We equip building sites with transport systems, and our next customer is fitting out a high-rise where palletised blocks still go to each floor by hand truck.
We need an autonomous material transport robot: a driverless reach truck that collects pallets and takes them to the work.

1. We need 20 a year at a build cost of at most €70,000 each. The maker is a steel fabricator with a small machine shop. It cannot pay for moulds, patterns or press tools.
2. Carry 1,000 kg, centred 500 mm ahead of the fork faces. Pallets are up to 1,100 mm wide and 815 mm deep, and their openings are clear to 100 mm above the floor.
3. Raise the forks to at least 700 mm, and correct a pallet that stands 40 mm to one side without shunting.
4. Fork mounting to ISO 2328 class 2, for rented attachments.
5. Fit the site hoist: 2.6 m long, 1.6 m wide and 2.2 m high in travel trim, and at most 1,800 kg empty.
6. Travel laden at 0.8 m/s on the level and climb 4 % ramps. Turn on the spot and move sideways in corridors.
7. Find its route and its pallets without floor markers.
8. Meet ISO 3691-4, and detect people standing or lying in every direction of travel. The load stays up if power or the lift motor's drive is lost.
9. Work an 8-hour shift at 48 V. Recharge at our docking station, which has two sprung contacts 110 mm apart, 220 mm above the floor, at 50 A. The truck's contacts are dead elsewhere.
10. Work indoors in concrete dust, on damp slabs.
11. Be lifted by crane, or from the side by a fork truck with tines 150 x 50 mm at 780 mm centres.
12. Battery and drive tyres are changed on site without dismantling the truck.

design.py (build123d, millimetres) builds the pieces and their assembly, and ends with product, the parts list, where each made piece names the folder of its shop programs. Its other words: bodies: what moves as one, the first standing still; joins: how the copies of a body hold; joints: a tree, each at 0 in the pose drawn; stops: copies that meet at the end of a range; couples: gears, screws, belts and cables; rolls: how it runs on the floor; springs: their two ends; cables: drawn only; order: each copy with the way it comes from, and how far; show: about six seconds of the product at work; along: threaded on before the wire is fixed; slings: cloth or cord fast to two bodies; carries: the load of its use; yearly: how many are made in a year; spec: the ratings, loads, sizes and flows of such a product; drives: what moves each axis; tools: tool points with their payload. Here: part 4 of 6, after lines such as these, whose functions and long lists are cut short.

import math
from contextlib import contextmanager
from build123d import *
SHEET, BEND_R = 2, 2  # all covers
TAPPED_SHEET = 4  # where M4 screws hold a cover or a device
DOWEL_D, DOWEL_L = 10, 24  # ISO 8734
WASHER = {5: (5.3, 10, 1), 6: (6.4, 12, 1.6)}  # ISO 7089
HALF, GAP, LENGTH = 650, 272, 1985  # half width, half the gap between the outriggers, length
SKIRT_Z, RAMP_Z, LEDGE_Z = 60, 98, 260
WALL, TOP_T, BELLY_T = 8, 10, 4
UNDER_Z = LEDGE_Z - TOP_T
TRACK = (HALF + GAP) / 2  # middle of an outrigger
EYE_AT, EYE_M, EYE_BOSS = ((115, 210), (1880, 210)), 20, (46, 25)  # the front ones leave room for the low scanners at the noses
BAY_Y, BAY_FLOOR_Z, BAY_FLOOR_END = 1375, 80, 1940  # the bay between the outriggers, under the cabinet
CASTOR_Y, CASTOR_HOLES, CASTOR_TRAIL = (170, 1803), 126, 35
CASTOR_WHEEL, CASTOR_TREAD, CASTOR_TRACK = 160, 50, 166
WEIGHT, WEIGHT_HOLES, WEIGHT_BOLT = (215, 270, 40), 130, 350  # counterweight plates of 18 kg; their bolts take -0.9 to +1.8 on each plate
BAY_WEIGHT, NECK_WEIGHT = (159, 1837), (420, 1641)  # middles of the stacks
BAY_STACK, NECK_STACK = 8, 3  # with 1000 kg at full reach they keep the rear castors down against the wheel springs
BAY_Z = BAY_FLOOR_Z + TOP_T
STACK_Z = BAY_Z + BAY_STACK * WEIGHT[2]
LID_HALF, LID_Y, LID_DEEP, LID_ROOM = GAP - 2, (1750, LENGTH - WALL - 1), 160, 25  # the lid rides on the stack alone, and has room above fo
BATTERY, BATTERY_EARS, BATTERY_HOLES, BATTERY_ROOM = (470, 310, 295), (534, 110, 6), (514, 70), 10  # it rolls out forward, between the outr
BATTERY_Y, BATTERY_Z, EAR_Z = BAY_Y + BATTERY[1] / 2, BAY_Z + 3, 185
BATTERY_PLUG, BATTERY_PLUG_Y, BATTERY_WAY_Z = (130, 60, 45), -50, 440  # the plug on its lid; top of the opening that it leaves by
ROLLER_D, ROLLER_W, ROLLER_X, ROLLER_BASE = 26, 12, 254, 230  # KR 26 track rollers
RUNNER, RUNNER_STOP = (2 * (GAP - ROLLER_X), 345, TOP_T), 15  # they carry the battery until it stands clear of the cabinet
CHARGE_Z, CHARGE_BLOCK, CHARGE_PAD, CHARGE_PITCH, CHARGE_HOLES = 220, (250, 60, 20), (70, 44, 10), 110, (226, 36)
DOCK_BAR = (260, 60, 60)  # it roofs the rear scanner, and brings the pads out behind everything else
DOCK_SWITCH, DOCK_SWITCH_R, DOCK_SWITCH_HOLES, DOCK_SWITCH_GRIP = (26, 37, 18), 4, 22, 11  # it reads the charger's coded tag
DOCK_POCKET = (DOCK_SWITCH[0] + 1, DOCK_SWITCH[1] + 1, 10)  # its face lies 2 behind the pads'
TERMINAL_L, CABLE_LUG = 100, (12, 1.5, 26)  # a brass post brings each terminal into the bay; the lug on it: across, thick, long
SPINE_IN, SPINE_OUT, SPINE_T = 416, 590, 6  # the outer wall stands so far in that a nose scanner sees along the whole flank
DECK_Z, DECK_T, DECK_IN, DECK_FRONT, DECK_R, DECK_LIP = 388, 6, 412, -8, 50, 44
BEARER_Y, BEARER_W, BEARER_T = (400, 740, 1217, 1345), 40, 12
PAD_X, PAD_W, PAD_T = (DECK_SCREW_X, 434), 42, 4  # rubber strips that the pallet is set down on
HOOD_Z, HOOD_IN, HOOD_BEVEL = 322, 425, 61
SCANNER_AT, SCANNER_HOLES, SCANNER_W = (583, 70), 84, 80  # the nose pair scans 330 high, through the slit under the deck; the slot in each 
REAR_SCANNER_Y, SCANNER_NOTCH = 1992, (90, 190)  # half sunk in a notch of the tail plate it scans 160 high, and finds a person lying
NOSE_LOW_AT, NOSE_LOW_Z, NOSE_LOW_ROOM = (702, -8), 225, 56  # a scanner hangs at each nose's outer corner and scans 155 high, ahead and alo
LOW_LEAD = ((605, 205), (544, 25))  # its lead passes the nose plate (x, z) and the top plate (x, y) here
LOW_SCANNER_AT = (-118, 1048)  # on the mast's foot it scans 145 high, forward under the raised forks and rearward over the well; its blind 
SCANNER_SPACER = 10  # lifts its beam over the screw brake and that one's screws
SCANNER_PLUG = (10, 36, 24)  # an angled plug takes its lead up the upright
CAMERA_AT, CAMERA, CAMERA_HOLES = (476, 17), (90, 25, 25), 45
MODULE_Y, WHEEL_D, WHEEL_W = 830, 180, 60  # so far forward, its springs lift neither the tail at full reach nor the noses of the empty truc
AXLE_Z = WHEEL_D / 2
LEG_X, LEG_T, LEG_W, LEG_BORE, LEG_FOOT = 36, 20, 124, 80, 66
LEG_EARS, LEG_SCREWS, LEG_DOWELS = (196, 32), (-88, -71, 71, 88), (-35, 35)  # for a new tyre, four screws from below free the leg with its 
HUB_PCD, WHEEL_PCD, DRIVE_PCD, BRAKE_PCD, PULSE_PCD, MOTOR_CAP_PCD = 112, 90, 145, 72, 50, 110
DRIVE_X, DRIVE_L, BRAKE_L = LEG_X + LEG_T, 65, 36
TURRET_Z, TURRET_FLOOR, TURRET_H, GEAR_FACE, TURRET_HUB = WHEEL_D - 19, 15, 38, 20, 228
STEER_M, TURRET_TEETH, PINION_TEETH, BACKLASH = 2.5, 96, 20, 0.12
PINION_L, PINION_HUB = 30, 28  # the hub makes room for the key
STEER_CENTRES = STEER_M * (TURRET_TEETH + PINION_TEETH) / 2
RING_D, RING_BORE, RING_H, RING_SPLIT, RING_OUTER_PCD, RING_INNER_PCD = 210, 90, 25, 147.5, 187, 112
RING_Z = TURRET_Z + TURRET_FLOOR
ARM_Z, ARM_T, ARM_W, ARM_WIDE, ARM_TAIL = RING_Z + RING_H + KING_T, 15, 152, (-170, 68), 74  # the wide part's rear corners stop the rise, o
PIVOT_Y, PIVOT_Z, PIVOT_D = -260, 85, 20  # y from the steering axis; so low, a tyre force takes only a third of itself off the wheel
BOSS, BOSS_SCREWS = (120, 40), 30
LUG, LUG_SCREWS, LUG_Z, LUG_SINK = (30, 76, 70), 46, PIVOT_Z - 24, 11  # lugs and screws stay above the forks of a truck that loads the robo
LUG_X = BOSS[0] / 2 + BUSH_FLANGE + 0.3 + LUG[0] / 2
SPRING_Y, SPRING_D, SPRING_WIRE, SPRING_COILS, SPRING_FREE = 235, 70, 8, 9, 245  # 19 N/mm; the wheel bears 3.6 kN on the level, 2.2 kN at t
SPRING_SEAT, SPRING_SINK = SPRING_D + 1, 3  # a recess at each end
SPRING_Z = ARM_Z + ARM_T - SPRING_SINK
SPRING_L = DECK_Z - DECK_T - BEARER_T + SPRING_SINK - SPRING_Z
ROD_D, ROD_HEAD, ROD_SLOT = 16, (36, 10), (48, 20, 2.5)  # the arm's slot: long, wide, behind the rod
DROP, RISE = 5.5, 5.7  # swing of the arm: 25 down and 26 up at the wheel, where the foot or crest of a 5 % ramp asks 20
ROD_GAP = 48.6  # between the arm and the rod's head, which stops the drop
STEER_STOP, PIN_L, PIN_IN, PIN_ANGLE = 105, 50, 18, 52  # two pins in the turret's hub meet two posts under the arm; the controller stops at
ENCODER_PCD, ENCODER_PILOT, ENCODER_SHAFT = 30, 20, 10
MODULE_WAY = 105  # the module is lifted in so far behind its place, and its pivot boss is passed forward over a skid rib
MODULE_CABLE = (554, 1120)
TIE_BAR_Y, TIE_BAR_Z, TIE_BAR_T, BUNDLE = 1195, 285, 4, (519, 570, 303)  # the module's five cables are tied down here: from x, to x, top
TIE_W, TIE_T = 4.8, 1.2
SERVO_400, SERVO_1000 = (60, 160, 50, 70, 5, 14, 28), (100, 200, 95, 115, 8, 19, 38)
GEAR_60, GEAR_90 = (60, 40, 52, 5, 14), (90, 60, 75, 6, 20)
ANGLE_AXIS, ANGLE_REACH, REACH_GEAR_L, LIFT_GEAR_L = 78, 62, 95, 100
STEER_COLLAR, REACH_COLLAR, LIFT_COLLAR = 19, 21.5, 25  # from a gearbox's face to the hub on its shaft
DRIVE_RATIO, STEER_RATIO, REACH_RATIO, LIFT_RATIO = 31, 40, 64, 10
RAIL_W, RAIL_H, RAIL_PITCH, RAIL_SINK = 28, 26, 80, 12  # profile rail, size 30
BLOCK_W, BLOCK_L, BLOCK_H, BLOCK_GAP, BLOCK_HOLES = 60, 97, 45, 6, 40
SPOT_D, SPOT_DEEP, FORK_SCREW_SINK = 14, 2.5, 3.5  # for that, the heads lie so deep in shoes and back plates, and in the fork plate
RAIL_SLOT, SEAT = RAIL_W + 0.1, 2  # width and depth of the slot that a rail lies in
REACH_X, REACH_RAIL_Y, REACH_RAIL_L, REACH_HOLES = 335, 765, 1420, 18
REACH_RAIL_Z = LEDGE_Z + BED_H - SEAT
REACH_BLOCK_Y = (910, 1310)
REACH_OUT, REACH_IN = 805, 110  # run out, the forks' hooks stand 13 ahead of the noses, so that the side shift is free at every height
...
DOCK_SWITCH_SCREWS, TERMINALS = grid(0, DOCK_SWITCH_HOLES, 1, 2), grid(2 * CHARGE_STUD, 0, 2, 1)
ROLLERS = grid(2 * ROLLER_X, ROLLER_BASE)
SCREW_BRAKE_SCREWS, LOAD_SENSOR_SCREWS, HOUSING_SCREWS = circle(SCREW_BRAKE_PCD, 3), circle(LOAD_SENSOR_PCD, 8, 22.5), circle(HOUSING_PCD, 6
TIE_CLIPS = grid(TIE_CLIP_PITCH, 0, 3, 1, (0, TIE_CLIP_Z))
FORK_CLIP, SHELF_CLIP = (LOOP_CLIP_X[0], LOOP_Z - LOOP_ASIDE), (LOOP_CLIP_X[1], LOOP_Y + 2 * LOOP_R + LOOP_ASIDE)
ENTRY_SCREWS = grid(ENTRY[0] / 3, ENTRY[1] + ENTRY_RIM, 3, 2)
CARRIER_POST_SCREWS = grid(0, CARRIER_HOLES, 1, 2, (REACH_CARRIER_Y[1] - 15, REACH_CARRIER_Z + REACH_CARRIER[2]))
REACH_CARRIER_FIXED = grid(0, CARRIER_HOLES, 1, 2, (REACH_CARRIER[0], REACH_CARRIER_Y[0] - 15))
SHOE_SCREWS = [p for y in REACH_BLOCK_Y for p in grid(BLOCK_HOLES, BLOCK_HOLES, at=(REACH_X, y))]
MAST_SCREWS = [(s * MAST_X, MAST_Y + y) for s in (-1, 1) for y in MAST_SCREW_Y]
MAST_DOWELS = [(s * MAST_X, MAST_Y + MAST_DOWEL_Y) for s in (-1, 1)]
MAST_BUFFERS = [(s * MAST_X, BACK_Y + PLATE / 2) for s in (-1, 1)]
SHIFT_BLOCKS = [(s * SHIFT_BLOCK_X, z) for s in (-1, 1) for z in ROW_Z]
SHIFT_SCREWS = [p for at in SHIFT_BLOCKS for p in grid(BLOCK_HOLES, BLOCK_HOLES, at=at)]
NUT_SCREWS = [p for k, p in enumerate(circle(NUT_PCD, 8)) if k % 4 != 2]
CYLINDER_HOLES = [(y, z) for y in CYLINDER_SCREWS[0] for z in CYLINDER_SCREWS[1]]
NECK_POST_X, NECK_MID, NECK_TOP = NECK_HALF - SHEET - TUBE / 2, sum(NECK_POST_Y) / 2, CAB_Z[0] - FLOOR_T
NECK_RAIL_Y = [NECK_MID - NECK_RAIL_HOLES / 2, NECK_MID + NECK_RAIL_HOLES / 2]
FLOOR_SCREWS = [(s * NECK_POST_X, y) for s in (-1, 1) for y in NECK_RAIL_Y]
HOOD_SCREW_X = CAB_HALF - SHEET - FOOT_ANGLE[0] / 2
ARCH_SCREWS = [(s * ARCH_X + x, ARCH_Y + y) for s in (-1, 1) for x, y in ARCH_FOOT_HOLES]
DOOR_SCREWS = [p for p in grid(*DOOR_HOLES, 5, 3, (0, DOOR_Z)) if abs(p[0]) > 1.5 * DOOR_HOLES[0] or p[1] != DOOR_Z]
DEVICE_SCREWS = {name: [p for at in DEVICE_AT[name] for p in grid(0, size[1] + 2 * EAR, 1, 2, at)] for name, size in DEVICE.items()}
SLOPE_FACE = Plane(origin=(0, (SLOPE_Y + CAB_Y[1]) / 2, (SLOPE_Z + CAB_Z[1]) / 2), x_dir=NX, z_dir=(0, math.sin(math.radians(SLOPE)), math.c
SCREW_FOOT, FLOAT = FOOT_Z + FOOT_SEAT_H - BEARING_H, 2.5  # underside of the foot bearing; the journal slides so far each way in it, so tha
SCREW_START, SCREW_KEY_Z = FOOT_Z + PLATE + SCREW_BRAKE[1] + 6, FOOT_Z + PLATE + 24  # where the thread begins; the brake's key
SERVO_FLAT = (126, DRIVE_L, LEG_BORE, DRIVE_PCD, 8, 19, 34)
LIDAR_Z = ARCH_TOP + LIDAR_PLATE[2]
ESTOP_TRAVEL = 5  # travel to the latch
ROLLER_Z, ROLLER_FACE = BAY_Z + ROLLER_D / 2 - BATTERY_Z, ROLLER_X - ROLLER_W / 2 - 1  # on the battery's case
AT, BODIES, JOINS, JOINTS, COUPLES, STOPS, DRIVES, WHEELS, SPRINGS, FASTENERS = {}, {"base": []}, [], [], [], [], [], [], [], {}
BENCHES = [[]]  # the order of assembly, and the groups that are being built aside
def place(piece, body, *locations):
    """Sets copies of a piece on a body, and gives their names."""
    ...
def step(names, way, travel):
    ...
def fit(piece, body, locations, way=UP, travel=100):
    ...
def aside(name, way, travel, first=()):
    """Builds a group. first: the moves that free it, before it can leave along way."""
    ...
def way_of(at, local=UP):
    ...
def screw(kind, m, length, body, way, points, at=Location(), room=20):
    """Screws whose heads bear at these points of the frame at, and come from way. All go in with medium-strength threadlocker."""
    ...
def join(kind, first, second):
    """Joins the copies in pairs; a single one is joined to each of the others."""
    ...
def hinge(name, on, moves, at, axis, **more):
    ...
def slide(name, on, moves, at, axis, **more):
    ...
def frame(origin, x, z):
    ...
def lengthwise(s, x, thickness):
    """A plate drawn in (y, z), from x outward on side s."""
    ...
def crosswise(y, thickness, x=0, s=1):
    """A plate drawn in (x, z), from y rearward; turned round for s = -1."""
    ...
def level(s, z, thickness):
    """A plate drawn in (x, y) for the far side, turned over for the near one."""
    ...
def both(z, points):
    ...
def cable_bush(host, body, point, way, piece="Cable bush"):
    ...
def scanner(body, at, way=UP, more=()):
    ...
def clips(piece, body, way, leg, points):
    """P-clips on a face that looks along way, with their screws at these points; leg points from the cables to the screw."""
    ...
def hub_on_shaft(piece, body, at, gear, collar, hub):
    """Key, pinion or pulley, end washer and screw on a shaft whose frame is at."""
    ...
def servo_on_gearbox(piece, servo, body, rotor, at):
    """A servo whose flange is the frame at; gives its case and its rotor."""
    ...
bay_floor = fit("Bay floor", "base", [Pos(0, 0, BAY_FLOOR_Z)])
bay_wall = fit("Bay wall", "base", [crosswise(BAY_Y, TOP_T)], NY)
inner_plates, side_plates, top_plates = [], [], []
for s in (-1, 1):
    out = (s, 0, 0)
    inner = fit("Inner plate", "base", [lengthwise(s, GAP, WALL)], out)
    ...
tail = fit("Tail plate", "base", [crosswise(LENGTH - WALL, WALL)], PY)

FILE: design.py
TAIL_FACE = frame((0, LENGTH, CHARGE_Z), NX, PY)
join("weld", tail, fit("Dock bar", "base", [TAIL_FACE], PY))
bridges, tie_bars = [], []
for s, top in zip((-1, 1), top_plates):
    turn = Rot(0, 0, 90 - 90 * s)
    bed = fit("Rail bed", "base", [Pos(s * REACH_X, REACH_RAIL_Y, LEDGE_Z) * Rot(0, 0, 90)])
    walls = fit("Inner spine", "base", [lengthwise(s, SPINE_IN, SPINE_T)]) + fit("Outer spine", "base", [lengthwise(s, SPINE_OUT - SPINE_T, SPINE_T)])
    join("weld", [top], bed + walls)
    tie_bars += fit("Tie bar", "base", [Pos(0, TIE_BAR_Y, TIE_BAR_Z) * turn])
    join("weld", walls[1:], tie_bars[-1:])
    bearers = fit("Deck bearer", "base", [Pos(0, y, DECK_Z - DECK_T - BEARER_T) * turn for y in BEARER_Y])
    bridges += fit("Spring bridge", "base", [Pos(0, BRIDGE_Y, DECK_Z - DECK_T - BEARER_T) * turn])
    for wall in walls:
        join("weld", [wall], bearers + bridges[-1:])
    posts = fit("Neck post", "base", [frame((s * NECK_POST_X, NECK_POST_Y[0], LEDGE_Z), UP, (s, 0, 0))])
    rails = fit("Neck rail", "base", [frame((s * NECK_POST_X, NECK_MID, NECK_SCREW_Z[0]), PY, (s, 0, 0)), frame((s * NECK_POST_X, NECK_MID, NECK_TOP - TUBE / 2), PY, UP)], PY)
    posts += fit("Neck post", "base", [frame((s * NECK_POST_X, NECK_POST_Y[1], LEDGE_Z), UP, (s, 0, 0))], PY)
    for post in posts:
        join("weld", [post], [top] + rails)
RACK_AT = frame((-DECK_IN, RACK_Y, LEDGE_Z + RACK_BED_H), NY, UP)
join("weld", top_plates[:1], fit("Rack bed", "base", [RACK_AT * Pos(0, RACK_HOLE_X, -RACK_BED_H)]))

# 2. nose sensors, castors and lifting eyes
for s, top in zip((-1, 1), top_plates):
    bush = place("Big cable bush", "base", *mouths(DOWN, [(s * MODULE_CABLE[0], MODULE_CABLE[1], UNDER_Z)]))
    BENCHES[-1].append({"put": bush, "path": [[0, 0, -60], [s * (TRACK - MODULE_CABLE[0]), MODULE_Y - MODULE_CABLE[1], 0], [0, 0, -220]]})  # up through the wheel well
    join("press", [top], bush)
    scanner("base", Pos(s * SCANNER_AT[0], SCANNER_AT[1], LEDGE_Z))
    cable_bush([top], "base", (s * LOW_LEAD[1][0], LOW_LEAD[1][1], LEDGE_Z), UP, "Short cable bush")
    cable_bush([f"Nose plate-{1 + (s > 0)}"], "base", (s * LOW_LEAD[0][0], 0, LOW_LEAD[0][1]), NY, "Short cable bush")
    scanner("base", Pos(s * NOSE_LOW_AT[0], NOSE_LOW_AT[1], NOSE_LOW_Z) * Rot(0, 180, 0), DOWN)
fit("Depth camera", "base", [Pos(p) for p in both(LEDGE_Z, [CAMERA_AT])])
screw("Cap", 5, 20, "base", DOWN, both(UNDER_Z, SCANNER_SCREWS))
screw("Cap", 5, 20, "base", UP, both(NOSE_LOW_Z + TOP_T, NOSE_LOW_SCREWS))
screw("Cap", 4, 16, "base", DOWN, both(UNDER_Z, CAMERA_SCREWS))
for side, s in SIDES.items():
    for end, y in zip(("front", "rear"), CASTOR_Y):
        name, at = f"{side} {end} castor", Pos(s * TRACK, y, UNDER_Z)
        axle = (s * TRACK, y - CASTOR_TRAIL, CASTOR_WHEEL / 2)
        pair = [frame(Vector(axle) + Vector(k * CASTOR_TRACK / 2, 0, 0), UP, (k, 0, 0)) for k in (-1, 1)]
        tyres = place("Castor tyre", name + " wheels", *pair)
        step(place("Castor plate", "base", at) + place("Castor body", name, at) + place("Castor wheel", name + " wheels", *pair) + tyres, DOWN, 220)
        hinge(name, "base", name, at.position, UP)
        hinge(name + " roll", name, name + " wheels", axle, PX)
        WHEELS.append([name + " roll", *tyres])
screw("Button", 10, 25, "base", UP, both(LEDGE_Z, CASTOR_SCREWS))
for s in (-1, 1):
    fit("Eye bolt", "base", [frame((s * HALF, y, z), x, (s, 0, 0)) for (y, z), x in zip(EYE_AT, (UP, PY))], (s, 0, 0), 50)

# 3. the two steer-drive modules, built aside and lifted in on their springs
DRIVE_AT, STEER_AT = {}, {}
for (side, s), bridge in zip(SIDES.items(), bridges):
    arm, turret, wheel, rotor = (f"{side} {word}" for word in ("arm", "turret", "wheel", "drive rotor"))
    pinion_body, steer_rotor, encoder = (f"{side} {word}" for word in ("steering pinion", "steering rotor", "encoder gear"))
    axis, out = Pos(s * TRACK, MODULE_Y, 0), (s, 0, 0)
    axle = axis * frame((0, 0, AXLE_Z), (0, s, 0), out)  # z outward, y up
    DRIVE_AT[side] = motor = axle * frame((0, 0, DRIVE_X), (0, s, 0), DOWN)
    with aside(f"{side} module", DOWN, 400, ([0, 0, -SPRING_SINK - 1], [0, MODULE_WAY, 0])):
        ring_gear = fit("Turret", turret, [axis * Pos(0, 0, TURRET_Z) * Rot(0, 0, 90 - 90 * s)])
        pin_at = lambda way: axis * frame(Vector(way) * (TURRET_HUB / 2 - PIN_IN) + Vector(0, 0, TURRET_Z + TURRET_FLOOR / 2), UP, way)
        pins = [name for way in PIN_WAYS[:2] for name in fit("Stop pin", turret, [pin_at(way)], way, 40)]
        join("press", ring_gear, pins)
        step(place("Slewing outer ring", turret, axis * Pos(0, 0, RING_Z)) + place("Slewing inner ring", arm, axis * Pos(0, 0, RING_Z)), UP, 60)
        screw("Cap", 8, 30, turret, UP, at_z(RING_Z + RING_H - 8.6, RING_SCREWS), axis)
        fit("King flange", arm, [axis * Pos(0, 0, RING_Z + RING_H)], UP, 40)
        top = ARM_Z + ARM_T
        with aside(f"{side} swing arm", UP, 80):
            plate = fit("Swing plate", arm, [axis * Pos(0, 0, ARM_Z)])
            boss = fit("Pivot boss", arm, [axis * Pos(0, PIVOT_Y, PIVOT_Z)], DOWN)
            stop_posts = fit("Stop post", arm, [axis * Pos(p) for p in at_z(ARM_Z, STOP_POSTS)], DOWN)
            screw("Sunk", 10, 30, arm, UP, at_z(top, BOSS_HOLES + STOP_POSTS), axis)
            for k in (-1, 1):
                join("press", boss, fit("Pivot bush", arm, [axis * frame((k * BOSS[0] / 2, PIVOT_Y, PIVOT_Z), UP, (k, 0, 0))], (k, 0, 0), 40))
            face = axis * frame((0, -STEER_CENTRES, top), NX, DOWN)
            STEER_AT[side] = servo_at = axis * frame((0, ANGLE_REACH - STEER_CENTRES, top + ANGLE_AXIS), out, NY)
            shaft_at = face * Rot(0, 0, 180 / PINION_TEETH)
            steer_gear = place("Angle gearbox", arm, face) + place("Angle gearbox output", pinion_body, shaft_at) + place("Angle gearbox input", steer_rotor, servo_at)
            step(steer_gear, UP, 60)
            screw("Sunk", 5, 25, arm, UP, at_z(ARM_T, circle(GEAR_60[2], 4, 45)), face)
            key, small = hub_on_shaft("Steering pinion", pinion_body, shaft_at, GEAR_60, STEER_COLLAR, PINION_L)
            face = axis * frame((0, STEER_CENTRES, top), PX, DOWN)
            shaft_at = face * Rot(0, 0, 180 / PINION_TEETH)
            step(place("Angle encoder", arm, face) + place("Encoder shaft", encoder, shaft_at), UP, 60)
            screw("Sunk", 3, 20, arm, UP, at_z(ARM_T, circle(ENCODER_PCD, 3, 270)), face)
            sensing = fit("Encoder gear", encoder, [shaft_at * Pos(0, 0, STEER_COLLAR)], DOWN, 40)
            screw("Set", 4, 8, encoder, PX, [(12.5, 0, STEER_COLLAR + 16)], shaft_at)
        screw("Sunk", 8, 30, arm, UP, at_z(top, circle(RING_INNER_PCD, 12, 15)), axis)
        steer = servo_on_gearbox("Servo 400", SERVO_400, arm, steer_rotor, servo_at)
        fit("Pivot pin", "base", [axis * frame((0, PIVOT_Y, PIVOT_Z), UP, PX)], out, 220)
        spring = fit("Wheel spring", arm, [axis * Pos(0, SPRING_Y, SPRING_Z)])
    for k in (-1, 1):
        BENCHES[-1].append({"put": place("Pivot lug", "base", axis * Pos(k * LUG_X, PIVOT_Y, PIVOT_Z)), "path": [[k * (LUG[0] + 5), 0, 0], [0, 0, -120]]})
    screw("Set", 8, 12, "base", DOWN, [(k * LUG_X, PIVOT_Y, PIVOT_Z - PIVOT_D / 2 + 0.02 - 12) for k in (-1, 1)], axis)
    screw("Cap", 10, 70, "base", DOWN, [(s * x, y, LUG_Z + LUG_SINK) for x, y in LUG_HOLES])
    with aside(f"{side} spring rod", DOWN, 360):
        fit("Spring rod", "base", [axis * Pos(0, SPRING_Y, SPRING_Z + SPRING_L)])
        at = axis * frame((0, SPRING_Y, ARM_Z - ROD_GAP), PX, DOWN)
        rod = fit("Rod head", "base", [at], DOWN, 20)
        screw("Sunk", 10, 30, "base", UP, [(0, 0, ROD_HEAD[1])], at)
    screw("Sunk", 10, 30, "base", UP, [(0, SPRING_Y, DECK_Z - DECK_T)], axis)
    with aside(f"{side} wheel unit", DOWN, 220):  # it comes out the same way for a new tyre, with the outrigger jacked up; spring, slewing ring and steering mesh stay as they are
        leg = fit("Drive leg", turret, [axle * Pos(0, 0, LEG_X)])
        join("press", leg, fit("Dowel", turret, [axis * Pos(s * (LEG_X + LEG_T / 2), y, TURRET_Z - DOWEL_L / 2) for y in LEG_DOWELS], UP, 30))
        hub = place("Hub gearbox", turret, axle) + place("Hub gearbox output", wheel, axle) + place("Hub gearbox input", rotor, motor)
        step(hub, (-s, 0, 0), 60)
        screw("Cap", 8, 20, turret, UP, at_z(DRIVE_X - 9, HUB_SCREWS), axle)
        tyre = place("Drive tyre", wheel, axle)
        step(place("Wheel centre", wheel, axle) + tyre, (-s, 0, 0), 80)
        screw("Cap", 8, 20, wheel, DOWN, at_z(-WHEEL_W / 2, circle(WHEEL_PCD, 6)), axle)
        drive = servo_on_gearbox("Drive motor", SERVO_FLAT, turret, rotor, motor)
        back = motor * frame((0, 0, -DRIVE_L), PX, DOWN)
        disc = place("Brake disc", rotor, back)
        step(disc + place("Brake", turret, back * Rot(0, 0, 180)), out, 70)
        screw("Cap", 4, 45, turret, UP, at_z(BRAKE_L, circle(BRAKE_PCD, 3)), back)
        fit("Pulse encoder", turret, [back * Pos(0, 0, BRAKE_L)], out, 30)
        screw("Cap", 3, 10, turret, UP, at_z(BRAKE_L + 3, circle(PULSE_PCD, 2, 90)), back)
        fit("Motor cap", turret, [back], out, 70)
        screw("Cap", 4, 12, turret, UP, at_z(4, circle(MOTOR_CAP_PCD, 3, 90)), back)
    screw("Cap", 10, 45, turret, DOWN, [(s * (LEG_X + LEG_T / 2), y, TURRET_Z - LEG_EARS[1]) for y in LEG_SCREWS], axis, 90)
    spot = lambda y, z: list((axis * Pos(0, y, z)).position)
    hinge(f"{side} suspension", "base", arm, spot(PIVOT_Y, PIVOT_Z), PX, range=[-DROP, RISE])
    hinge(f"{side} steer", arm, turret, spot(0, RING_Z), UP, range=[-STEER_STOP, STEER_STOP])
    hinge(f"{side} drive", turret, wheel, spot(0, AXLE_Z), PX)
    hinge(rotor, turret, rotor, spot(0, AXLE_Z), PX)
    hinge(pinion_body, arm, pinion_body, spot(-STEER_CENTRES, top), UP)
    hinge(steer_rotor, arm, steer_rotor, servo_at.position, PY)
    hinge(encoder, arm, encoder, spot(STEER_CENTRES, top), UP)
    COUPLES += [{"follows": rotor, "drive": f"{side} drive", "ratio": -DRIVE_RATIO, "between": [hub[2], hub[1]], "unit": True},
                {"follows": pinion_body, "drive": f"{side} steer", "ratio": -TURRET_TEETH / PINION_TEETH, "between": small + ring_gear},
                {"follows": steer_rotor, "drive": pinion_body, "ratio": STEER_RATIO, "between": [steer_gear[2], steer_gear[1]], "unit": True},
                {"follows": encoder, "drive": f"{side} steer", "ratio": -TURRET_TEETH / PINION_TEETH, "between": sensing + ring_gear}]
    STOPS += [{"joint": f"{side} suspension", "at": RISE, "between": plate + [top_plates[s > 0]]}, {"joint": f"{side} suspension", "at": -DROP, "between": plate + rod}]
    STOPS += [{"joint": f"{side} steer", "at": k * STEER_STOP, "between": [pin, post]} for k, pin, post in zip((-1, 1), pins, stop_posts[::-1])]
    SPRINGS.append({"copy": spring[0], "from": [arm, spot(SPRING_Y, SPRING_Z)], "to": ["base", spot(SPRING_Y, SPRING_Z + SPRING_L)]})
    DRIVES += [{"joint": f"{side} drive", "by": drive, "rated": 105, "peak": 260, "speed": 640, "brake": True},  # 3.8 N m at 3300 rpm through 31:1: 1 m/s, and 0.5 m/s on slopes to 5 %
               {"joint": f"{side} steer", "by": steer, "rated": 150, "peak": 280, "speed": 45, "brake": True}]  # the gearbox's 32 N m through 4.8:1, kept by the current limit
    WHEELS.append([f"{side} drive", *tyre])
    cable_tie = place("Cable tie", "base", crosswise(TIE_BAR_Y - TIE_W / 2, TIE_W, 0, s))
    BENCHES[-1].append({"put": cable_tie, "in_place": "tied"})
    join("tie", cable_tie, [tie_bars[s > 0]])

# 4. reach rails, rack, end stops and battery
reach_rails = [Pos(s * REACH_X, REACH_RAIL_Y, REACH_RAIL_Z) * Rot(0, 0, 90) for s in (-1, 1)]
fit("Reach rail", "base", reach_rails)
screw("Cap", 8, 30, "base", UP, both(REACH_RAIL_Z + RAIL_H - RAIL_SINK, grid(0, RAIL_PITCH, 1, REACH_HOLES, (REACH_X, REACH_RAIL_Y))))
for y in REACH_BLOCK_Y[::-1]:
    fit("Rail block", "mast", [Pos(s * REACH_X, y, REACH_RAIL_Z) * Rot(0, 0, 90) for s in (-1, 1)], NY, y + 60)
rack = fit("Rack", "base", [RACK_AT])
screw("Cap", 6, 25, "base", UP, at_z(RACK - 7, grid(RACK_HOLE_PITCH, 0, RACK_HOLES, 1, (0, RACK_HOLE_X))), RACK_AT)
reach_buffers = []
for s in (-1, 1):
    for y, k in zip(STOP_Y, (1, -1)):
        with aside(f"end stop {s} {k}", UP, 100):
            fit("End stop", "base", [Pos(s * STOP_X, y, LEDGE_Z) * Rot(0, 0, 90 - 90 * k)])
            reach_buffers += fit("Buffer", "base", mouths((0, k, 0), [(s * (STOP_X - STOP_BUFFERS / 2), y + k * STOP[1] / 2, LEDGE_Z + 26)]), (0, k, 0), 30)
screw("Cap", 10, 50, "base", UP, both(LEDGE_Z + STOP[2], STOP_HOLES))
for y, z in REACH_SWITCH:
    at = frame((-SPINE_IN, y, z), PY, PX)
    fit("End switch", "base", [at], PX, 30)
    screw("Sunk", 4, 14, "base", UP, at_z(SWITCH_T, grid(SWITCH_HOLES, 0, 2, 1)), at)
fit("Buffer", "base", [Pos(p) for p in both(BAY_Z, [(ROLLER_X, BAY_Y - RUNNER[1] + RUNNER_STOP)])], UP, 30)
BATTERY_AT = Pos(0, BATTERY_Y, BATTERY_Z)
with aside("battery", NY, BATTERY[1] + 25):  # it is changed the same way, with the mast run out: unplugged, rolled to the buffers and lifted by its eyes
    step(place("Battery", "base", BATTERY_AT) + place("Battery plug", "base", BATTERY_AT * Pos(0, BATTERY_PLUG_Y, BATTERY[2])), UP, 100)
    for s in (-1, 1):
        fit("Track roller", "base", [BATTERY_AT * frame((s * ROLLER_FACE, y, ROLLER_Z), UP, (s, 0, 0)) for x, y in ROLLERS if x * s > 0], (s, 0, 0), 40)
screw("Cap", 8, 16, "base", NY, [(x, BAY_Y - BATTERY_EARS[2], z) for x, z in BATTERY_SCREWS])

# 5. the mast, built aside and lowered onto the blocks
RAIL_FACE = MAST_Y + SEAT
MOTOR_FACE = Pos(MOTOR_X, SCREW_Y, HEAD_Z + PLATE)
LIFT_SERVO_AT = MOTOR_FACE * Pos(0, 0, -LIFT_GEAR_L) * Rot(0, 0, 90)
REACH_FACE = frame((*PINION_AT, SHOE_Z + PLATE), NX, DOWN)
REACH_SERVO_AT = REACH_FACE * Pos(0, 0, -REACH_GEAR_L) * Rot(0, 0, 180)

with aside("mast", UP, 400):
    tie = fit("Mast tie", "mast", [crosswise(MAST_Y + UPRIGHT_D, PLATE)])
    webs, shoes, uprights = [], [], []
    for (side, s) in SIDES.items():
        upright = fit("Upright", "mast", [frame((s * MAST_X, MAST_Y, MAST_MID), (0, 0, s), NY)], NY)
        with aside(f"{side} shoe", (s, 0, 0), 100):
            shoe = fit(f"{side.title()} shoe", "mast", [Pos(0, 0, SHOE_Z)])
            webs += fit("Shoe web", "mast", [Pos(s * (SHOE_IN + PLATE / 2), sum(SHOE_Y) / 2, WEB_Z) * Rot(0, 0, 90)], DOWN)
            if s < 0:
                guards = fit("Nip guard", "mast", [crosswise(y - WALL / 2, WALL) for y, _ in grid(2 * NIP_Y + WALL, 0, 2, 1, PINION_AT[::-1])], DOWN)
                join("weld", shoe, guards)
            wings = fit("Wing", "mast", [crosswise(y, PLATE, 0, s) for y in WING_Y])
        join("weld", shoe, webs[-1:] + wings)
        join("weld", webs[-1:], wings)
        join("weld", upright, tie + wings)
        shoes, uprights = shoes + shoe, uprights + upright
    join("weld", shoes[1:], fit("Carrier post", "mast", [lengthwise(1, REACH_CARRIER[0] - CARRIER_W / 2 - WALL, WALL)]))
    lift_rails = [frame((s * MAST_X, RAIL_FACE, MAST_MID), UP, NY) for s in (-1, 1)]
    fit("Lift rail", "mast", lift_rails, NY)
    screw("Cap", 8, 30, "mast", NY, [(x, RAIL_FACE - RAIL_H + RAIL_SINK, z) for x, z in grid(2 * MAST_X, RAIL_PITCH, 2, LIFT_HOLES, (0, MAST_MID))])
    LIFT_SWITCHES = [frame((MAST_X - UPRIGHT_W / 2, MAST_Y + LIFT_SWITCH_Y, z), UP, NX) for z in LIFT_SWITCH_Z]
    for at in LIFT_SWITCHES:
        fit("End switch", "mast", [at], NX, 30)
        screw("Sunk", 4, 14, "mast", UP, at_z(SWITCH_T, grid(SWITCH_HOLES, 0, 2, 1)), at)
    for s in (-1, 1):
        heights = [z for z, _ in grid(CLIP_PITCH, 0, 3, 1, (MAST_MID, 0))][s > 0:]
        clips("Cable clip", "mast", PY, (s, 0, 0), [(s * MAST_X, MAST_Y + UPRIGHT_D, z) for z in heights])
    clips("Cable clip 8", "mast", PY, PX, [(-MAST_X, MAST_Y + UPRIGHT_D, MAST_MID - CLIP_PITCH / 2)])
    clips("Cable clip 18", "mast", PY, DOWN, [(x, MAST_Y + UPRIGHT_D + PLATE, z) for x, z in TIE_CLIPS])
    with aside("carriage", UP, 640):
        shelf = fit("Nut shelf", "carriage", [Pos(0, 0, SHELF_Z)])
        beam = fit("Nut beam", "carriage", [Pos(0, BEAM_Y, SHELF_Z + SHELF_T + BEAM / 2)])
        gussets = fit("Nut gusset", "carriage", [lengthwise(s, GUSSET_X, CHEEK_T) for s in (-1, 1)])
        join("weld", shelf, beam + gussets)
        join("weld", beam, gussets)
        cheeks = [name for s in (-1, 1) for name in fit("Cheek", "carriage", [lengthwise(s, MAST_X - CHEEK_T / 2, CHEEK_T)], (s, 0, 0))]
        backs = fit("Back plate", "carriage", [crosswise(BACK_Y, PLATE, s * MAST_X) for s in (-1, 1)], PY)
        bars = fit("Cross bar", "carriage", [frame((0, BAR_Y + PLATE, z), PX, NY) for z in ROW_Z], NY)
        join("weld", backs[:1], fit("Carrier arm", "carriage", [lengthwise(-1, MAST_X + BACK_W / 2, WALL)], NX))
        for cheek, back in zip(cheeks, backs):
            join("weld", [cheek], shelf + beam + bars + [back])
        clips("Cable clip 6", "carriage", DOWN, PY, [(*SHELF_CLIP, SHELF_Z)])
        fit("Rail block", "carriage", [frame((s * MAST_X, RAIL_FACE, z), UP, NY) for s in (-1, 1) for z in ROW_Z], PY)
        screw("Cap", 8, 25, "carriage", NY, [(x, BACK_Y + SPOT_DEEP, v) for s in (-1, 1) for z in ROW_Z for x, v in grid(BLOCK_HOLES, BLOCK_HOLES, at=(s * MAST_X, z))])
        fit("Shift rail", "carriage", [frame((0, SHIFT_RAIL_Y, z), PX, NY) for z in ROW_Z], NY)
        screw("Cap", 8, 30, "carriage", NY, [(x, SHIFT_RAIL_Y - RAIL_H + RAIL_SINK, z) for z in ROW_Z for x, _ in grid(RAIL_PITCH, 0, SHIFT_HOLES, 1)])
        cylinder = place("Shift cylinder", "carriage", Location()) + place("Shift rod", "forks", frame((0, *CYLINDER_AT), UP, PX))
        step(cylinder, NY, 200)
        screw("Cap", 8, 25, "carriage", NX, [(-MAST_X - CHEEK_T / 2, y, z) for y, z in CYLINDER_HOLES])
    spindle = Pos(0, SCREW_Y, 0)
    ball = place("Ball screw", "lift screw", spindle) + place("Ball nut", "carriage", spindle * Pos(0, 0, NUT_Z))
    step(ball, DOWN, 1350)
    screw("Cap", 8, 35, "carriage", DOWN, at_z(NUT_Z - 12, NUT_SCREWS), spindle)
    fit("Key 8x28", "lift screw", [spindle * Pos(0, 0, SCREW_KEY_Z)], PX, 20)
    lift_buffers = []
    for piece, z, k in (("Mast foot", FOOT_Z, -1), ("Mast head", HEAD_Z, 1)):
        joint_z = z + PLATE * (k < 0)
        join("press", uprights, fit("Dowel", "mast", [frame((x, y, joint_z - k * DOWEL_L / 2), PX, (0, 0, k)) for x, y in MAST_DOWELS], (0, 0, k), 40))
        with aside(piece.lower(), (0, 0, k), 120):
            fit(piece, "mast", [Pos(0, 0, z)])
            lift_buffers += fit("Buffer", "mast", mouths((0, 0, -k), at_z(joint_z, MAST_BUFFERS)), (0, 0, -k), 30)
            if k < 0:
                at = spindle * Pos(0, 0, joint_z)
                step(place("Screw brake", "mast", at) + place("Screw brake disc", "lift screw", at), UP, 40)
                screw("Cap", 6, 80, "mast", UP, at_z(SCREW_BRAKE[1], SCREW_BRAKE_SCREWS), at)
                fit("Scanner spacer", "mast", [Pos(*LOW_SCANNER_AT, joint_z)])
                at = Pos(*LOW_SCANNER_AT, joint_z + SCANNER_SPACER)
                scanner("mast", at * Rot(0, 0, 135), more=place("Scanner plug", "mast", at * Pos(-(SCANNER_W + SCANNER_PLUG[0]) / 2, 0, 2)))
                screw("Sunk", 5, 40, "mast", DOWN, at_z(z, LOW_SCANNER_SCREWS))
            else:
                fit("Load sensor", "mast", [spindle * Pos(0, 0, z)], DOWN, 30)
                screw("Cap", 8, 45, "mast", DOWN, at_z(z - LOAD_SENSOR[1], LOAD_SENSOR_SCREWS), spindle)
        screw("Sunk", 12, 45, "mast", (0, 0, k), at_z(joint_z + k * PLATE, MAST_SCREWS))
    at = spindle * Pos(0, 0, SCREW_FOOT)
    outer_ring = place("Foot bearing outer ring", "mast", at)
    step(place("Foot bearing inner ring", "lift screw", at) + outer_ring, DOWN, 40)
    join("press", ["Mast foot-1"], outer_ring)
    join("snap", ball[:1], fit("Circlip", "lift screw", [at * Pos(0, 0, -FLOAT - 1.2)], DOWN, 20))
    head = spindle * Pos(0, 0, HEAD_Z + PLATE)
    fit("Bearing housing", "mast", [spindle * Pos(0, 0, HEAD_Z - LOAD_SENSOR_RECESS)], UP, 120)
    for k in (0, 1):
        at = spindle * Pos(0, 0, HEAD_Z + k * BEARING_H)
        step(place("Thrust bearing inner ring", "lift screw", at) + place("Thrust bearing outer ring", "mast", at), UP, 110)
    fit("Lock nut", "lift screw", [head * Pos(0, 0, HOUSING_T)], UP, 80)
    fit("Bearing cap", "mast", [head * Pos(0, 0, HOUSING_T)], UP, 80)
    screw("Cap", 6, 55, "mast", UP, at_z(HOUSING_T + CAP_T, HOUSING_SCREWS), head)
    _, driven = hub_on_shaft("Pulley", "lift screw", head, GEAR_90, LIFT_COLLAR, PULLEY_H)
    jack = head * Pos(JACK_X, 0, 0)
    fit("Jack block", "mast", [jack])
    screw("Cap", 6, 25, "mast", UP, at_z(JACK[2], grid(0, JACK_HOLES, 1, 2)), jack)
    fit("Motor slide", "mast", [MOTOR_FACE])
    screw("Cap", 8, 25, "mast", UP, at_z(SLIDE[2], grid(*SLIDE_SCREWS)), MOTOR_FACE)
    lift_gear = place("Lift gearbox", "mast", MOTOR_FACE) + place("Lift gearbox output", "lift pulley", MOTOR_FACE) + place("Lift gearbox input", "lift rotor", LIFT_SERVO_AT)
    step(lift_gear, DOWN, 120)
    screw("Sunk", 6, 25, "mast", UP, at_z(SLIDE[2], circle(GEAR_90[2], 4, 45)), MOTOR_FACE)
    _, driver = hub_on_shaft("Pulley", "lift pulley", MOTOR_FACE, GEAR_90, LIFT_COLLAR, PULLEY_H)
    lift = servo_on_gearbox("Servo 1000", SERVO_1000, "mast", "lift rotor", LIFT_SERVO_AT)
    belt = place("Belt", "mast", spindle * Pos(0, 0, PULLEY_Z + PULLEY_H / 2))
    BENCHES[-1].append({"put": belt, "in_place": "wound"})  # it is endless, and goes on together with the motor's pulley, with the motor slide let in
    screw("Set", 6, 30, "mast", NX, [(MOTOR_X - SLIDE[0] / 2 - 30, y, JACK[2] / 2) for _, y in grid(0, JACK_SCREWS, 1, 2)], head)
    fit("Guard post", "mast", [head * Pos(x, 0, 0) for x in GUARD_POSTS])
    fit("Belt guard", "mast", [Pos(0, 0, HEAD_Z + PLATE + GUARD_H + SHEET)])
    screw("Button", 6, 12, "mast", UP, [(x, 0, GUARD_H + SHEET) for x in GUARD_POSTS], head)
    reach_gear = place("Reach gearbox", "mast", REACH_FACE) + place("Reach gearbox output", "reach pinion", REACH_FACE) + place("Reach gearbox input", "reach rotor", REACH_SERVO_AT)
    step(reach_gear, UP, 80)
    screw("Sunk", 5, 30, "mast", UP, at_z(PLATE, circle(GEAR_60[2], 4, 45)), REACH_FACE)
    _, reach_pinion = hub_on_shaft("Reach pinion", "reach pinion", REACH_FACE, GEAR_60, REACH_COLLAR, PINION_L)
    reach = servo_on_gearbox("Servo 400", SERVO_400, "mast", "reach rotor", REACH_SERVO_AT)
    x, y, z, r = LIFT_CARRIER
    lift_carrier = fit("Lift carrier", "mast", [frame((x + CARRIER_W / 2, y - r, z), UP, NX)], PY, 200)
    screw("Button", 5, 10, "mast", NX, [(x + CARRIER_W / 2 - CARRIER_WALL, v, LIFT_CARRIER_Z[0] + 15) for v, _ in grid(CARRIER_HOLES, 0, 2, 1, (y, 0))])
    screw("Button", 5, 10, "carriage", PX, [(x + CARRIER_W / 2, v, LIFT_CARRIER_Z[1] + 15) for v, _ in grid(CARRIER_HOLES, 0, 2, 1, (y - 2 * r, 0))])
    x, y, r = REACH_CARRIER
    reach_carrier = fit("Reach carrier", "base", [frame((x + CARRIER_W / 2, y, REACH_CARRIER_Z), NY, NX)], PX, 60)
    screw("Button", 5, 10, "mast", PX, [(x - CARRIER_W / 2 + CARRIER_WALL, v, z) for v, z in CARRIER_POST_SCREWS])
screw("Cap", 8, 25, "mast", UP, both(SHOE_Z + PLATE - SPOT_DEEP, SHOE_SCREWS))
screw("Button", 5, 10, "base", UP, at_z(LEDGE_Z + CARRIER_WALL, REACH_CARRIER_FIXED))

# 6. the fork plate slides on from the far side; forks and backrest
with aside("fork plate", PX, 520):
    fork_plate = fit("Fork plate", "forks", [crosswise(FORK_PLATE_Y, FORK_PLATE_T)])
    join("weld", fork_plate, fit("Shift lug", "forks", [lengthwise(1, ROD_END_X, CHEEK_T)], PY) + fit("Backrest bar", "forks", [Pos(0, FORK_PLATE_Y + FORK_PLATE_T + PLATE / 2, sum(REST_BAR_Z) / 2)], PY))
    cable_bush(fork_plate, "forks", (CAMERA_LEAD[0], FORK_PLATE_Y + FORK_PLATE_T, CAMERA_LEAD[1]), PY)
    fit("Rail block", "forks", [frame((x, SHIFT_RAIL_Y, z), PX, NY) for x, z in SHIFT_BLOCKS], PY)
    screw("Sunk", 8, 20, "forks", NY, [(x, FORK_PLATE_Y + FORK_SCREW_SINK, z) for x, z in SHIFT_SCREWS])
    fit("Pallet camera", "forks", [Pos(0, FORK_PLATE_Y - CAMERA[1] / 2, PALLET_CAMERA_Z - CAMERA[2] / 2)], NY)
    screw("Button", 4, 20, "forks", PY, [(x, FORK_PLATE_Y + FORK_PLATE_T, PALLET_CAMERA_Z) for x, _ in grid(CAMERA_HOLES, 0, 2, 1)])
    clips("Cable clip 6", "forks", PY, DOWN, [(FORK_CLIP[0], FORK_PLATE_Y + FORK_PLATE_T, FORK_CLIP[1])])
screw("Cap", 12, 30, "forks", PX, [(ROD_END_X + CHEEK_T, *CYLINDER_AT)])
forks = [name for s in (-1, 1) for name in fit("Fork", "forks", [Pos(s * FORK_X, FORK_Y, FORK_Z)], (s, 0, 0), 160)]
screw("Cap", 8, 35, "forks", UP, [(s * FORK_X, FORK_PLATE_Y + FORK_PLATE_T / 2, FORK_PLATE_Z + FORK_PLATE_H + 22) for s in (-1, 1)])
REST_Y = FORK_PLATE_Y + FORK_PLATE_T + PLATE / 2
fit("Backrest", "forks", [Pos(0, REST_Y - 15, 0)], UP, 360)
for s in (-1, 1):
    screw("Button", 8, 20, "forks", (s, 0, 0), [(s * REST_HALF, REST_Y, z) for z, _ in grid(REST_SCREWS, 0, 2, 1, (sum(REST_BAR_Z) / 2, 0))])
slide("reach", "base", "mast", (0, MAST_Y, REACH_RAIL_Z), NY, range=[-REACH_IN, REACH_OUT])
slide("lift", "mast", "carriage", (0, RAIL_FACE, SHELF_Z), UP, range=[-LIFT_DOWN, LIFT_UP], after={"reach": REACH_OUT})  # a pallet passes the decks only ahead of the noses
slide("side shift", "carriage", "forks", (0, BAR_Y, CYLINDER_AT[1]), PX, range=[-SHIFT, SHIFT])
for name, at in (("reach pinion", REACH_FACE), ("reach rotor", REACH_FACE), ("lift screw", head), ("lift pulley", MOTOR_FACE), ("lift rotor", MOTOR_FACE)):
    hinge(name, "mast", name, at.position, UP)
COUPLES += [{"follows": "reach pinion", "drive": "reach", "ratio": -360 / (math.pi * RACK_M * PINION_TEETH), "between": reach_pinion + rack},
            {"follows": "reach rotor", "drive": "reach pinion", "ratio": REACH_RATIO, "between": [reach_gear[2], reach_gear[1]], "unit": True},
            {"follows": "lift screw", "drive": "lift", "ratio": -360 / LEAD, "between": ball, "unit": True},
            {"follows": "lift pulley", "drive": "lift screw", "between": driver + driven, "belt": belt[0]},
            {"follows": "lift rotor", "drive": "lift pulley", "ratio": LIFT_RATIO, "between": [lift_gear[2], lift_gear[1]], "unit": True}]
STOPS += [{"joint": "reach", "at": REACH_OUT, "between": [webs[0], reach_buffers[0]]}, {"joint": "reach", "at": -REACH_IN, "between": [webs[0], reach_buffers[1]]},
          {"joint": "lift", "at": -LIFT_DOWN, "between": [backs[0], lift_buffers[0]]}, {"joint": "lift", "at": LIFT_UP, "between": [backs[0], lift_buffers[2]]},
          {"joint": "side shift", "at": -SHIFT, "between": cylinder}, {"joint": "side shift", "at": SHIFT, "between": cylinder}]
DRIVES += [{"joint": "reach", "by": reach, "rated": 2000, "peak": 3200, "speed": 98, "brake": True},  # the gearbox's 40 N m on a 40 mm pinion, kept by the current limit
           {"joint": "lift", "by": lift, "rated": 16000, "peak": 30000, "speed": 50, "brake": True},  # 3.2 N m through 10:1 and a lead of 10; the load sensor stops it at 1050 kg
           {"joint": "side shift", "by": cylinder, "rated": 3000, "peak": 4500, "speed": 30, "brake": True}]

# 7. rear scanner, charging pads and counterweights
for x, _ in TERMINALS:
    cable_bush(tail, "base", (x, LENGTH - WALL, CHARGE_Z), NY, "Short cable bush")
scanner("base", Pos(0, REAR_SCANNER_Y, BAY_Z) * Rot(0, 0, 225), PY)
screw("Cap", 5, 20, "base", DOWN, at_z(BAY_FLOOR_Z, REAR_SCANNER_SCREWS))
fit("Scanner guard", "base", [Pos(0, 0, BAY_Z)], PY)
screw("Sunk", 10, 30, "base", DOWN, at_z(BAY_FLOOR_Z, SCANNER_GUARD_SCREWS))
CHARGE_FACE = TAIL_FACE * Pos(0, 0, DOCK_BAR[2])
with aside("charging contacts", PY, 60):
    fit("Charge block", "base", [CHARGE_FACE])
    fit("Charge pad", "base", [CHARGE_FACE * Rot(0, 0, a) * Pos(CHARGE_PITCH / 2, 0, CHARGE_BLOCK[2]) for a in (0, 180)], PY)
    fit("Washer M5", "base", [CHARGE_FACE * Pos(p) for p in at_z(7, CHARGE_SCREWS)], NY, 20)
    screw("Cap", 5, 20, "base", DOWN, at_z(7, CHARGE_SCREWS), CHARGE_FACE)
    fit("Terminal post", "base", [CHARGE_FACE * at for at in mouths(DOWN, at_z(CHARGE_BLOCK[2], TERMINALS))], NY, 40)
    at = CHARGE_FACE * Pos(0, 0, CHARGE_BLOCK[2] - DOCK_POCKET[2])
    fit("Dock switch", "base", [at], PY, 30)
    screw("Button", 4, 20, "base", UP, at_z(DOCK_SWITCH_GRIP, DOCK_SWITCH_SCREWS), at)
fit("Washer M6", "base", [CHARGE_FACE * Pos(p) for p in at_z(CHARGE_BLOCK[2], grid(*CHARGE_HOLES))], PY, 20)
screw("Button", 6, 30, "base", UP, at_z(CHARGE_BLOCK[2] + WASHER[6][2], grid(*CHARGE_HOLES)), CHARGE_FACE)
PAD_Y = LENGTH + DOCK_BAR[2] + CHARGE_BLOCK[2]
TERMINAL_Y = PAD_Y - TERMINAL_L
fit("Cable lug", "base", [frame((x, TERMINAL_Y, CHARGE_Z), NX, NY) for x, _ in TERMINALS], NY, 20)
screw("Cap", 6, 10, "base", NY, [(x, TERMINAL_Y - CABLE_LUG[1], CHARGE_Z) for x, _ in TERMINALS])
for k in range(BAY_STACK):
    fit("Counterweight", "base", [Pos(p) for p in both(BAY_Z + k * WEIGHT[2], [BAY_WEIGHT])], UP, 200)
fit("Bay lid", "base", [Pos(0, 0, STACK_Z + SHEET)], UP, LID_DEEP + 20)
fit("Weight bolt", "base", [Pos(p) for p in at_z(STACK_Z + SHEET, BAY_WEIGHT_SCREWS)], UP, WEIGHT_BOLT + 20)
for k in range(NECK_STACK):
    fit("Counterweight", "base", [level(s, LEDGE_Z + k * WEIGHT[2], WEIGHT[2]) * Pos(*NECK_WEIGHT) * Rot(0, 0, 90) for s in (-1, 1)], UP, 260)
screw("Cap", 10, 150, "base", UP, both(LEDGE_Z + NECK_STACK * WEIGHT[2], NECK_WEIGHT_SCREWS))
fit("Nut M10", "base", mouths(DOWN, both(UNDER_Z, NECK_WEIGHT_SCREWS)), DOWN, 20)

# 8. neck panels, cabinet floor and the electrical plate
fit("Neck front", "base", [Location()], UP, 260)
fit("Neck back", "base", [Location()], UP, 260)
for s in (-1, 1):
    points = [(y, z) for y in NECK_POST_Y for z in NECK_SCREW_Z] + [(y, NECK_SCREW_Z[0]) for y in NECK_RAIL_Y]
    screw("Button", 5, 10, "base", (s, 0, 0), [(s * NECK_HALF, y, z) for y, z in points])
with aside("cabinet floor", UP, 100):
    floor = fit("Cabinet floor", "base", [Pos(0, 0, NECK_TOP)])
    join("weld", floor, fit("Stanchion", "base", [frame((s * STANCHION_X, CAB_Y[0] + SHEET + STANCHION[1] / 2, CAB_Z[0]), UP, NY) for s in (-1, 1)]))
screw("Cap", 5, 14, "base", UP, at_z(CAB_Z[0], FLOOR_SCREWS))
fit("Cable entry", "base", [Pos(0, ENTRY_Y, CAB_Z[0])], UP, 30)
screw("Button", 4, 12, "base", UP, at_z(6, ENTRY_SCREWS), Pos(0, ENTRY_Y, CAB_Z[0]))
on_plate = lambda x, z, out=0: frame((x, CHASSIS_Y + out, z), NX, PY)
with aside("electrical plate", PY, 100):
    fit("Electrical plate", "base", [crosswise(CHASSIS_Y - CHASSIS[2], CHASSIS[2])])
    for name, points in DEVICE_AT.items():
        fit(name, "base", [on_plate(*p) for p in points], PY, 40)
    screw("Cap", 4, 8, "base", PY, [(x, CHASSIS_Y + 3, z) for points in DEVICE_SCREWS.values() for x, z in points])
    fit("Board standoff", "base", [on_plate(*p) for p in grid(*PCB_HOLES, at=PCB_AT)], PY, 30)
    fit("Interface board", "base", [on_plate(*PCB_AT, PCB_STANDOFF)], PY, 30)
    screw("Cap", 3, 6, "base", UP, at_z(PCB[2], grid(*PCB_HOLES)), on_plate(*PCB_AT, PCB_STANDOFF))
screw("Cap", 6, 10, "base", PY, [(s * STANCHION_X, CHASSIS_Y, z) for s in (-1, 1) for z in STANCHION_M6])


def panel_fit(piece, at):
    """A unit through a 22 mm hole, and its nut behind."""
    fit(piece, "base", [at], way_of(at), 90)
    fit("Panel nut", "base", [at * Pos(0, 0, -SHEET - 6)], way_of(at, DOWN), 60)


# 9. the hood is welded (TIG, ground flush), painted, fitted out and lowered over the plate
ROOF = CAB_Z[1]

with aside("hood", UP, 800):
    shell = fit("Cabinet shell", "base", [Location()])
    doubler = fit("Roof doubler", "base", [Pos(0, 0, ROOF - SHEET - DOUBLER_T)], DOWN, 790)
    join("weld", shell, doubler)
    walls = []
    for side, s in SIDES.items():
        with aside(f"{side} cabinet side", (s, 0, 0), 100):
            walls += fit(f"{side.title()} cabinet side", "base", [lengthwise(s, CAB_HALF - SHEET, SHEET)])
            join("weld", walls[-1:], fit("Hood foot", "base", [frame((s * (CAB_HALF - SHEET), sum(HOOD_SCREW_Y) / 2, CAB_Z[0]), (0, s, 0), UP)], (-s, 0, 0)))
    join("weld", shell, walls)
    join("weld", walls[:1], fit("Port frame", "base", [frame((SHEET - CAB_HALF, *PORT_AT), PY, PX)], PX, 30))
    join("weld", fit("Cabinet back", "base", [crosswise(CAB_Y[1] - TAPPED_SHEET, TAPPED_SHEET)], PY), shell + walls)
    for side, s in SIDES.items():
        at = frame((s * (CAB_HALF - SHEET), *FAN_AT), PY, (-s, 0, 0))
        fit("Fan filter", "base", [at], (-s, 0, 0), 60)
        fit("Fan", "base", [at * Pos(0, 0, FILTER_T)], (-s, 0, 0), 60)
        screw("Button", 4, 45, "base", DOWN, at_z(-SHEET, grid(FAN_HOLES, FAN_HOLES)), at)
        fit("Fan guard", "base", [at * Pos(0, 0, FILTER_T + FAN_T)], (-s, 0, 0), 20)
        fit("Nut M4", "base", [at * Pos(x, y, FILTER_T + FAN_T + GUARD_WIRE) for x, y in grid(FAN_HOLES, FAN_HOLES)], (-s, 0, 0), 20)
        at = Pos(s * STOP_BUTTON_AT[0], STOP_BUTTON_AT[1], ROOF)
        fit("Stop collar", "base", [at])
        button = at * Pos(0, 0, COLLAR_FLOOR)
        step(place("Stop button", "base", button) + place("Stop button head", f"{side} stop button", button), UP, 90)
        fit("Stop button nut", "base", [at], DOWN, 40)
        fit("Stop button contacts", "base", [button], DOWN, 40)
        slide(f"{side} stop button", "base", f"{side} stop button", button.position, DOWN, range=[0, ESTOP_TRAVEL])
        at = Pos(s * TOWER_AT[0], TOWER_AT[1], ROOF)
        lenses = [at * Pos(0, 0, TOWER_LAMP_Z - ROOF + k * TIER) for k in range(4)]
        step(place("Tower pole", "base", at) + place("Tower body", "base", at) + place("Tower lens", "base", *lenses), UP, 60)
        fit("Tower nut", "base", [at * Pos(0, 0, -SHEET - DOUBLER_T - 8)], DOWN, 40)
    cable_bush(doubler, "base", (-ARCH_X, ARCH_Y, ROOF - SHEET - DOUBLER_T), DOWN)
    fit("Radio", "base", [frame((RADIO_AT[0], CAB_Y[0] + SHEET, RADIO_AT[1]), NX, PY)], PY, 60)
    fit("Tie mount", "base", [frame((TIE_MOUNT_AT[0], CAB_Y[0] + SHEET, TIE_MOUNT_AT[1]), NX, PY)], PY, 40)
    screw("Button", 4, 8, "base", NY, [(x, CAB_Y[0], z) for x, z in grid(*RADIO_HOLES, at=RADIO_AT) + [TIE_MOUNT_AT]])
    panel_fit("Buzzer", frame((-CAB_HALF, *BUZZER_AT), PY, NX))
    panel_fit("Antenna", Pos(*ANTENNA_AT, ROOF))
    port = frame((-CAB_HALF, *PORT_AT), NY, NX)
    fit("Port cover", "base", [port], NX, 20)
    screw("Button", 4, 8, "base", UP, at_z(SHEET, grid(*PORT_HOLES, 2, 3)), port)
    slope = SLOPE_FACE.location
    fit("Screen", "base", [slope], way_of(slope), 70)
    screw("Button", 4, 12, "base", UP, at_z(6, grid(*SCREEN_HOLES)), slope)
    fit("Nut M4", "base", [slope * at for at in mouths(DOWN, at_z(-SHEET, grid(*SCREEN_HOLES)))], way_of(slope, DOWN), 20)
    fit("Isolator", "base", [slope * Pos(-ISOLATOR_X, 0, 0)], way_of(slope, DOWN), 40)
    fit("Isolator handle", "base", [slope * Pos(-ISOLATOR_X, 0, 0)], way_of(slope), 30)
    panel_fit("Reset button", slope * Pos(-RESET_X, 0, 0))
screw("Button", 8, 12, "base", NY, [(s * STANCHION_X, CAB_Y[0], z) for s in (-1, 1) for z in STANCHION_M8])
screw("Button", 4, 8, "base", NY, [(s * STANCHION_X, CAB_Y[0], z) for s in (-1, 1) for z in STANCHION_M4])
screw("Button", 5, 10, "base", DOWN, [(s * HOOD_SCREW_X, y, NECK_TOP) for s in (-1, 1) for y in HOOD_SCREW_Y])
fit("Panel gasket", "base", [crosswise(CAB_Y[1], GASKET_T)], PY, 30)
fit("Service panel", "base", [crosswise(CAB_Y[1] + GASKET_SET, SHEET)], PY, 30)
screw("Button", 4, 8, "base", PY, [(x, CAB_Y[1] + GASKET_SET + SHEET, z) for x, z in DOOR_SCREWS])

# 10. the arch
with aside("arch", UP, 60):
    peak = fit("Arch peak", "base", [frame((-PEAK_X, ARCH_Y, PEAK_Z), PX, NY)])
    join("weld", peak, fit("Lidar plate", "base", [Pos(0, ARCH_Y, ARCH_TOP)]))
    for s in (-1, 1):
        lean = Vector(s * (PEAK_X - ARCH_X), 0, PEAK_Z - KNEE_Z).normalized()
        rafter = fit("Arch rafter", "base", [frame((s * ARCH_X, ARCH_Y, KNEE_Z), lean, (0, s, 0))], -lean, 60)
        leg = fit("Arch leg", "base", [frame((s * ARCH_X, ARCH_Y, ROOF + ARCH_FOOT_T), UP, (0, s, 0))], DOWN, 60)
        join("weld", rafter, peak + leg)
        join("weld", leg, fit("Arch foot", "base", [Pos(s * ARCH_X, ARCH_Y, ROOF)], DOWN, 60))
    cable_bush(peak, "base", (0, ARCH_Y, ARCH_TOP), UP)
screw("Button", 8, 16, "base", UP, at_z(ROOF + ARCH_FOOT_T, ARCH_SCREWS))
at = Pos(0, ARCH_Y, LIDAR_Z)
step(place("Lidar base", "base", at) + place("Lidar window", "base", at) + place("Lidar cap", "base", at), UP, 60)
screw("Cap", 5, 20, "base", UP, at_z(12, grid(*LIDAR_HOLES)), at)

# 11. side covers, nose hoods and decks
fit("Hood post", "base", [Pos(p) for p in both(LEDGE_Z, POSTS)])
for side, s in SIDES.items():
    fit("Side cover", "base", [Pos(0, COVER_MID, 0) * Rot(0, 0, 90 - 90 * s)], (s, 0, 0), 60)
    screw("Button", 5, 10, "base", (s, 0, 0), [(s * (SPINE_OUT + SHEET), y, z) for y, z in COVER_SCREWS])
    fit(f"{side.title()} nose hood", "base", [Pos(0, 0, HOOD_Z)], UP, 130)
fit("Deck post", "base", [Pos(p) for p in both(HOOD_Z, POSTS)])
for side, s in SIDES.items():
    with aside(f"{side} deck", UP, 60):
        deck = fit("Deck", "base", [level(s, DECK_Z - DECK_T, DECK_T)])
        join("weld", deck, fit("Deck skirt", "base", [level(s, DECK_Z - DECK_LIP, DECK_LIP - DECK_T)], DOWN) + fit("Deck edge", "base", [lengthwise(s, DECK_IN, SHEET)], DOWN))
        join("glue", deck, fit("Outer pad", "base", [Pos(s * PAD_X[0], 0, DECK_Z)]) + fit("Inner pad", "base", [Pos(s * PAD_X[1], 0, DECK_Z)]))
screw("Button", 6, 16, "base", UP, both(DECK_Z, DECK_SCREWS))

# 12. the load
LOAD = Pos(0, FORK_Y, FORK_Z) * Rot(-FORK_RAKE, 0, 0)
pallet = fit("Pallet", "forks", [LOAD * Pos(0, -PALLET_GAP, 0)], way_of(LOAD, NY), 1100)
under = pallet
for layer in (0, 1):
    bricks = fit("Block", "forks", [LOAD * Pos(x, y, BOARD + layer * BRICK[2]) for x, y in grid(BRICK[0] + 4, BRICK[1] + 4, at=(0, -BRICK_GAP - BRICK[1] - 2))], way_of(LOAD), 300)
    join("rests", bricks, under)
    under = bricks


# ---------------------------------------------------------------- wiring
# Rails
#   48 V, 150 A: battery - its plug - isolator - 150 A fuse - two contactors in series - distribution block - drives (25 mm2; branches 2 x 6 and 2 x 1.5 mm2).
#     If the battery is dead, a spare one on a lead takes the plug; it opens the brakes and runs the mast out.
#   48 V, 50 A: charging pads - 63 A fuse - charge contactor - the battery's charge port (10 mm2).
#     The pads are dead until both channels of the dock switch read the charger's coded tag and the sense lead finds the charger's voltage on them:
#     bare metal across them, or a broken or unplugged lead, leaves the contactor open.
#   24 V, 20 A: converter, fed through a 20 A fuse ahead of the contactors - fused terminal block - computer, switch, safety and motion controller, interface board.
#   5 V: the two nose cameras from the computer's USB ports; the board's logic from its own regulator. The pallet camera hangs on the computer's PoE port.
# Loads
#   traction motors (34 A, 80 A peak), their brakes and encoders: a large drive each, three cables each through the outrigger and, bound into one by spiral wrap, a slack loop on its tray.
#   lift servo (26 A, 50 A peak) with brake and encoder: large drive, one hybrid cable through the reach carrier; its two end switches on that drive.
#   steering servos (11 A, 21 A peak) with brake and encoder: a small drive each, one hybrid cable; the angle encoders on the same drives.
#   reach servo (11 A) and side shift cylinder (6 A): small drives, hybrid cables through one and two carriers; the reach end switches on the reach drive.
#   stop buttons (2 NC), reset and six scanners (each low one at a nose plugs into the one above it): safety controller, which drops both contactors and the safe-torque-off lines of the bus cable.
#     The drives send it safe speed, steering angle, reach and height over CANopen Safety, and it picks the scanners' fields by them: 0.3 m/s at most while the mast is out or the forks are low,
#     and, with the buzzer sounding, sideways and in a turn on the spot.
#     It keeps the truck standing while a laden mast is out, and the motion controller runs one out, or lifts a pallet with the mast out, only where the inertial unit reads a slope of 1 % or less.
#     The mast runs in only while the field of its own scanner, which covers the well back to the battery and shortens with the reach, is clear.
#     It also gets the side shift's position: unless the mast is run out or the heels are above the decks, it holds the shift within 5 of the middle,
#     and forks that are off the middle neither sink nor run in between the outriggers.
#   screw brake (1.7 A), load sensor, dock switch, the pads' sense lead and charge contactor: safety controller.
#     It stops the lift above 1050 kg (12.1 kN on the cell, 0.4 mA over the rated load), and closes the screw brake
#     whenever the lift stands, or the motor's torque falls short of the load that the sensor reads, as when the belt parts.
#   light towers, fans and buzzer: outputs of the interface board. Lidar, radio with its roof antenna, and screen: Ethernet switch. Battery and inertial unit: motion controller.
CABLES = []
BEND = 3.3  # a cable's bend radius over its diameter
RED, DARK, ORANGE, GREY, GREEN, VIOLET, YELLOW = (f"{c} rubber" for c in ("red", "black", "orange", "grey", "green", "#6b3fa0", "yellow"))
RISER_Y = 1452  # where the cables from outriggers and mast turn up inside the neck
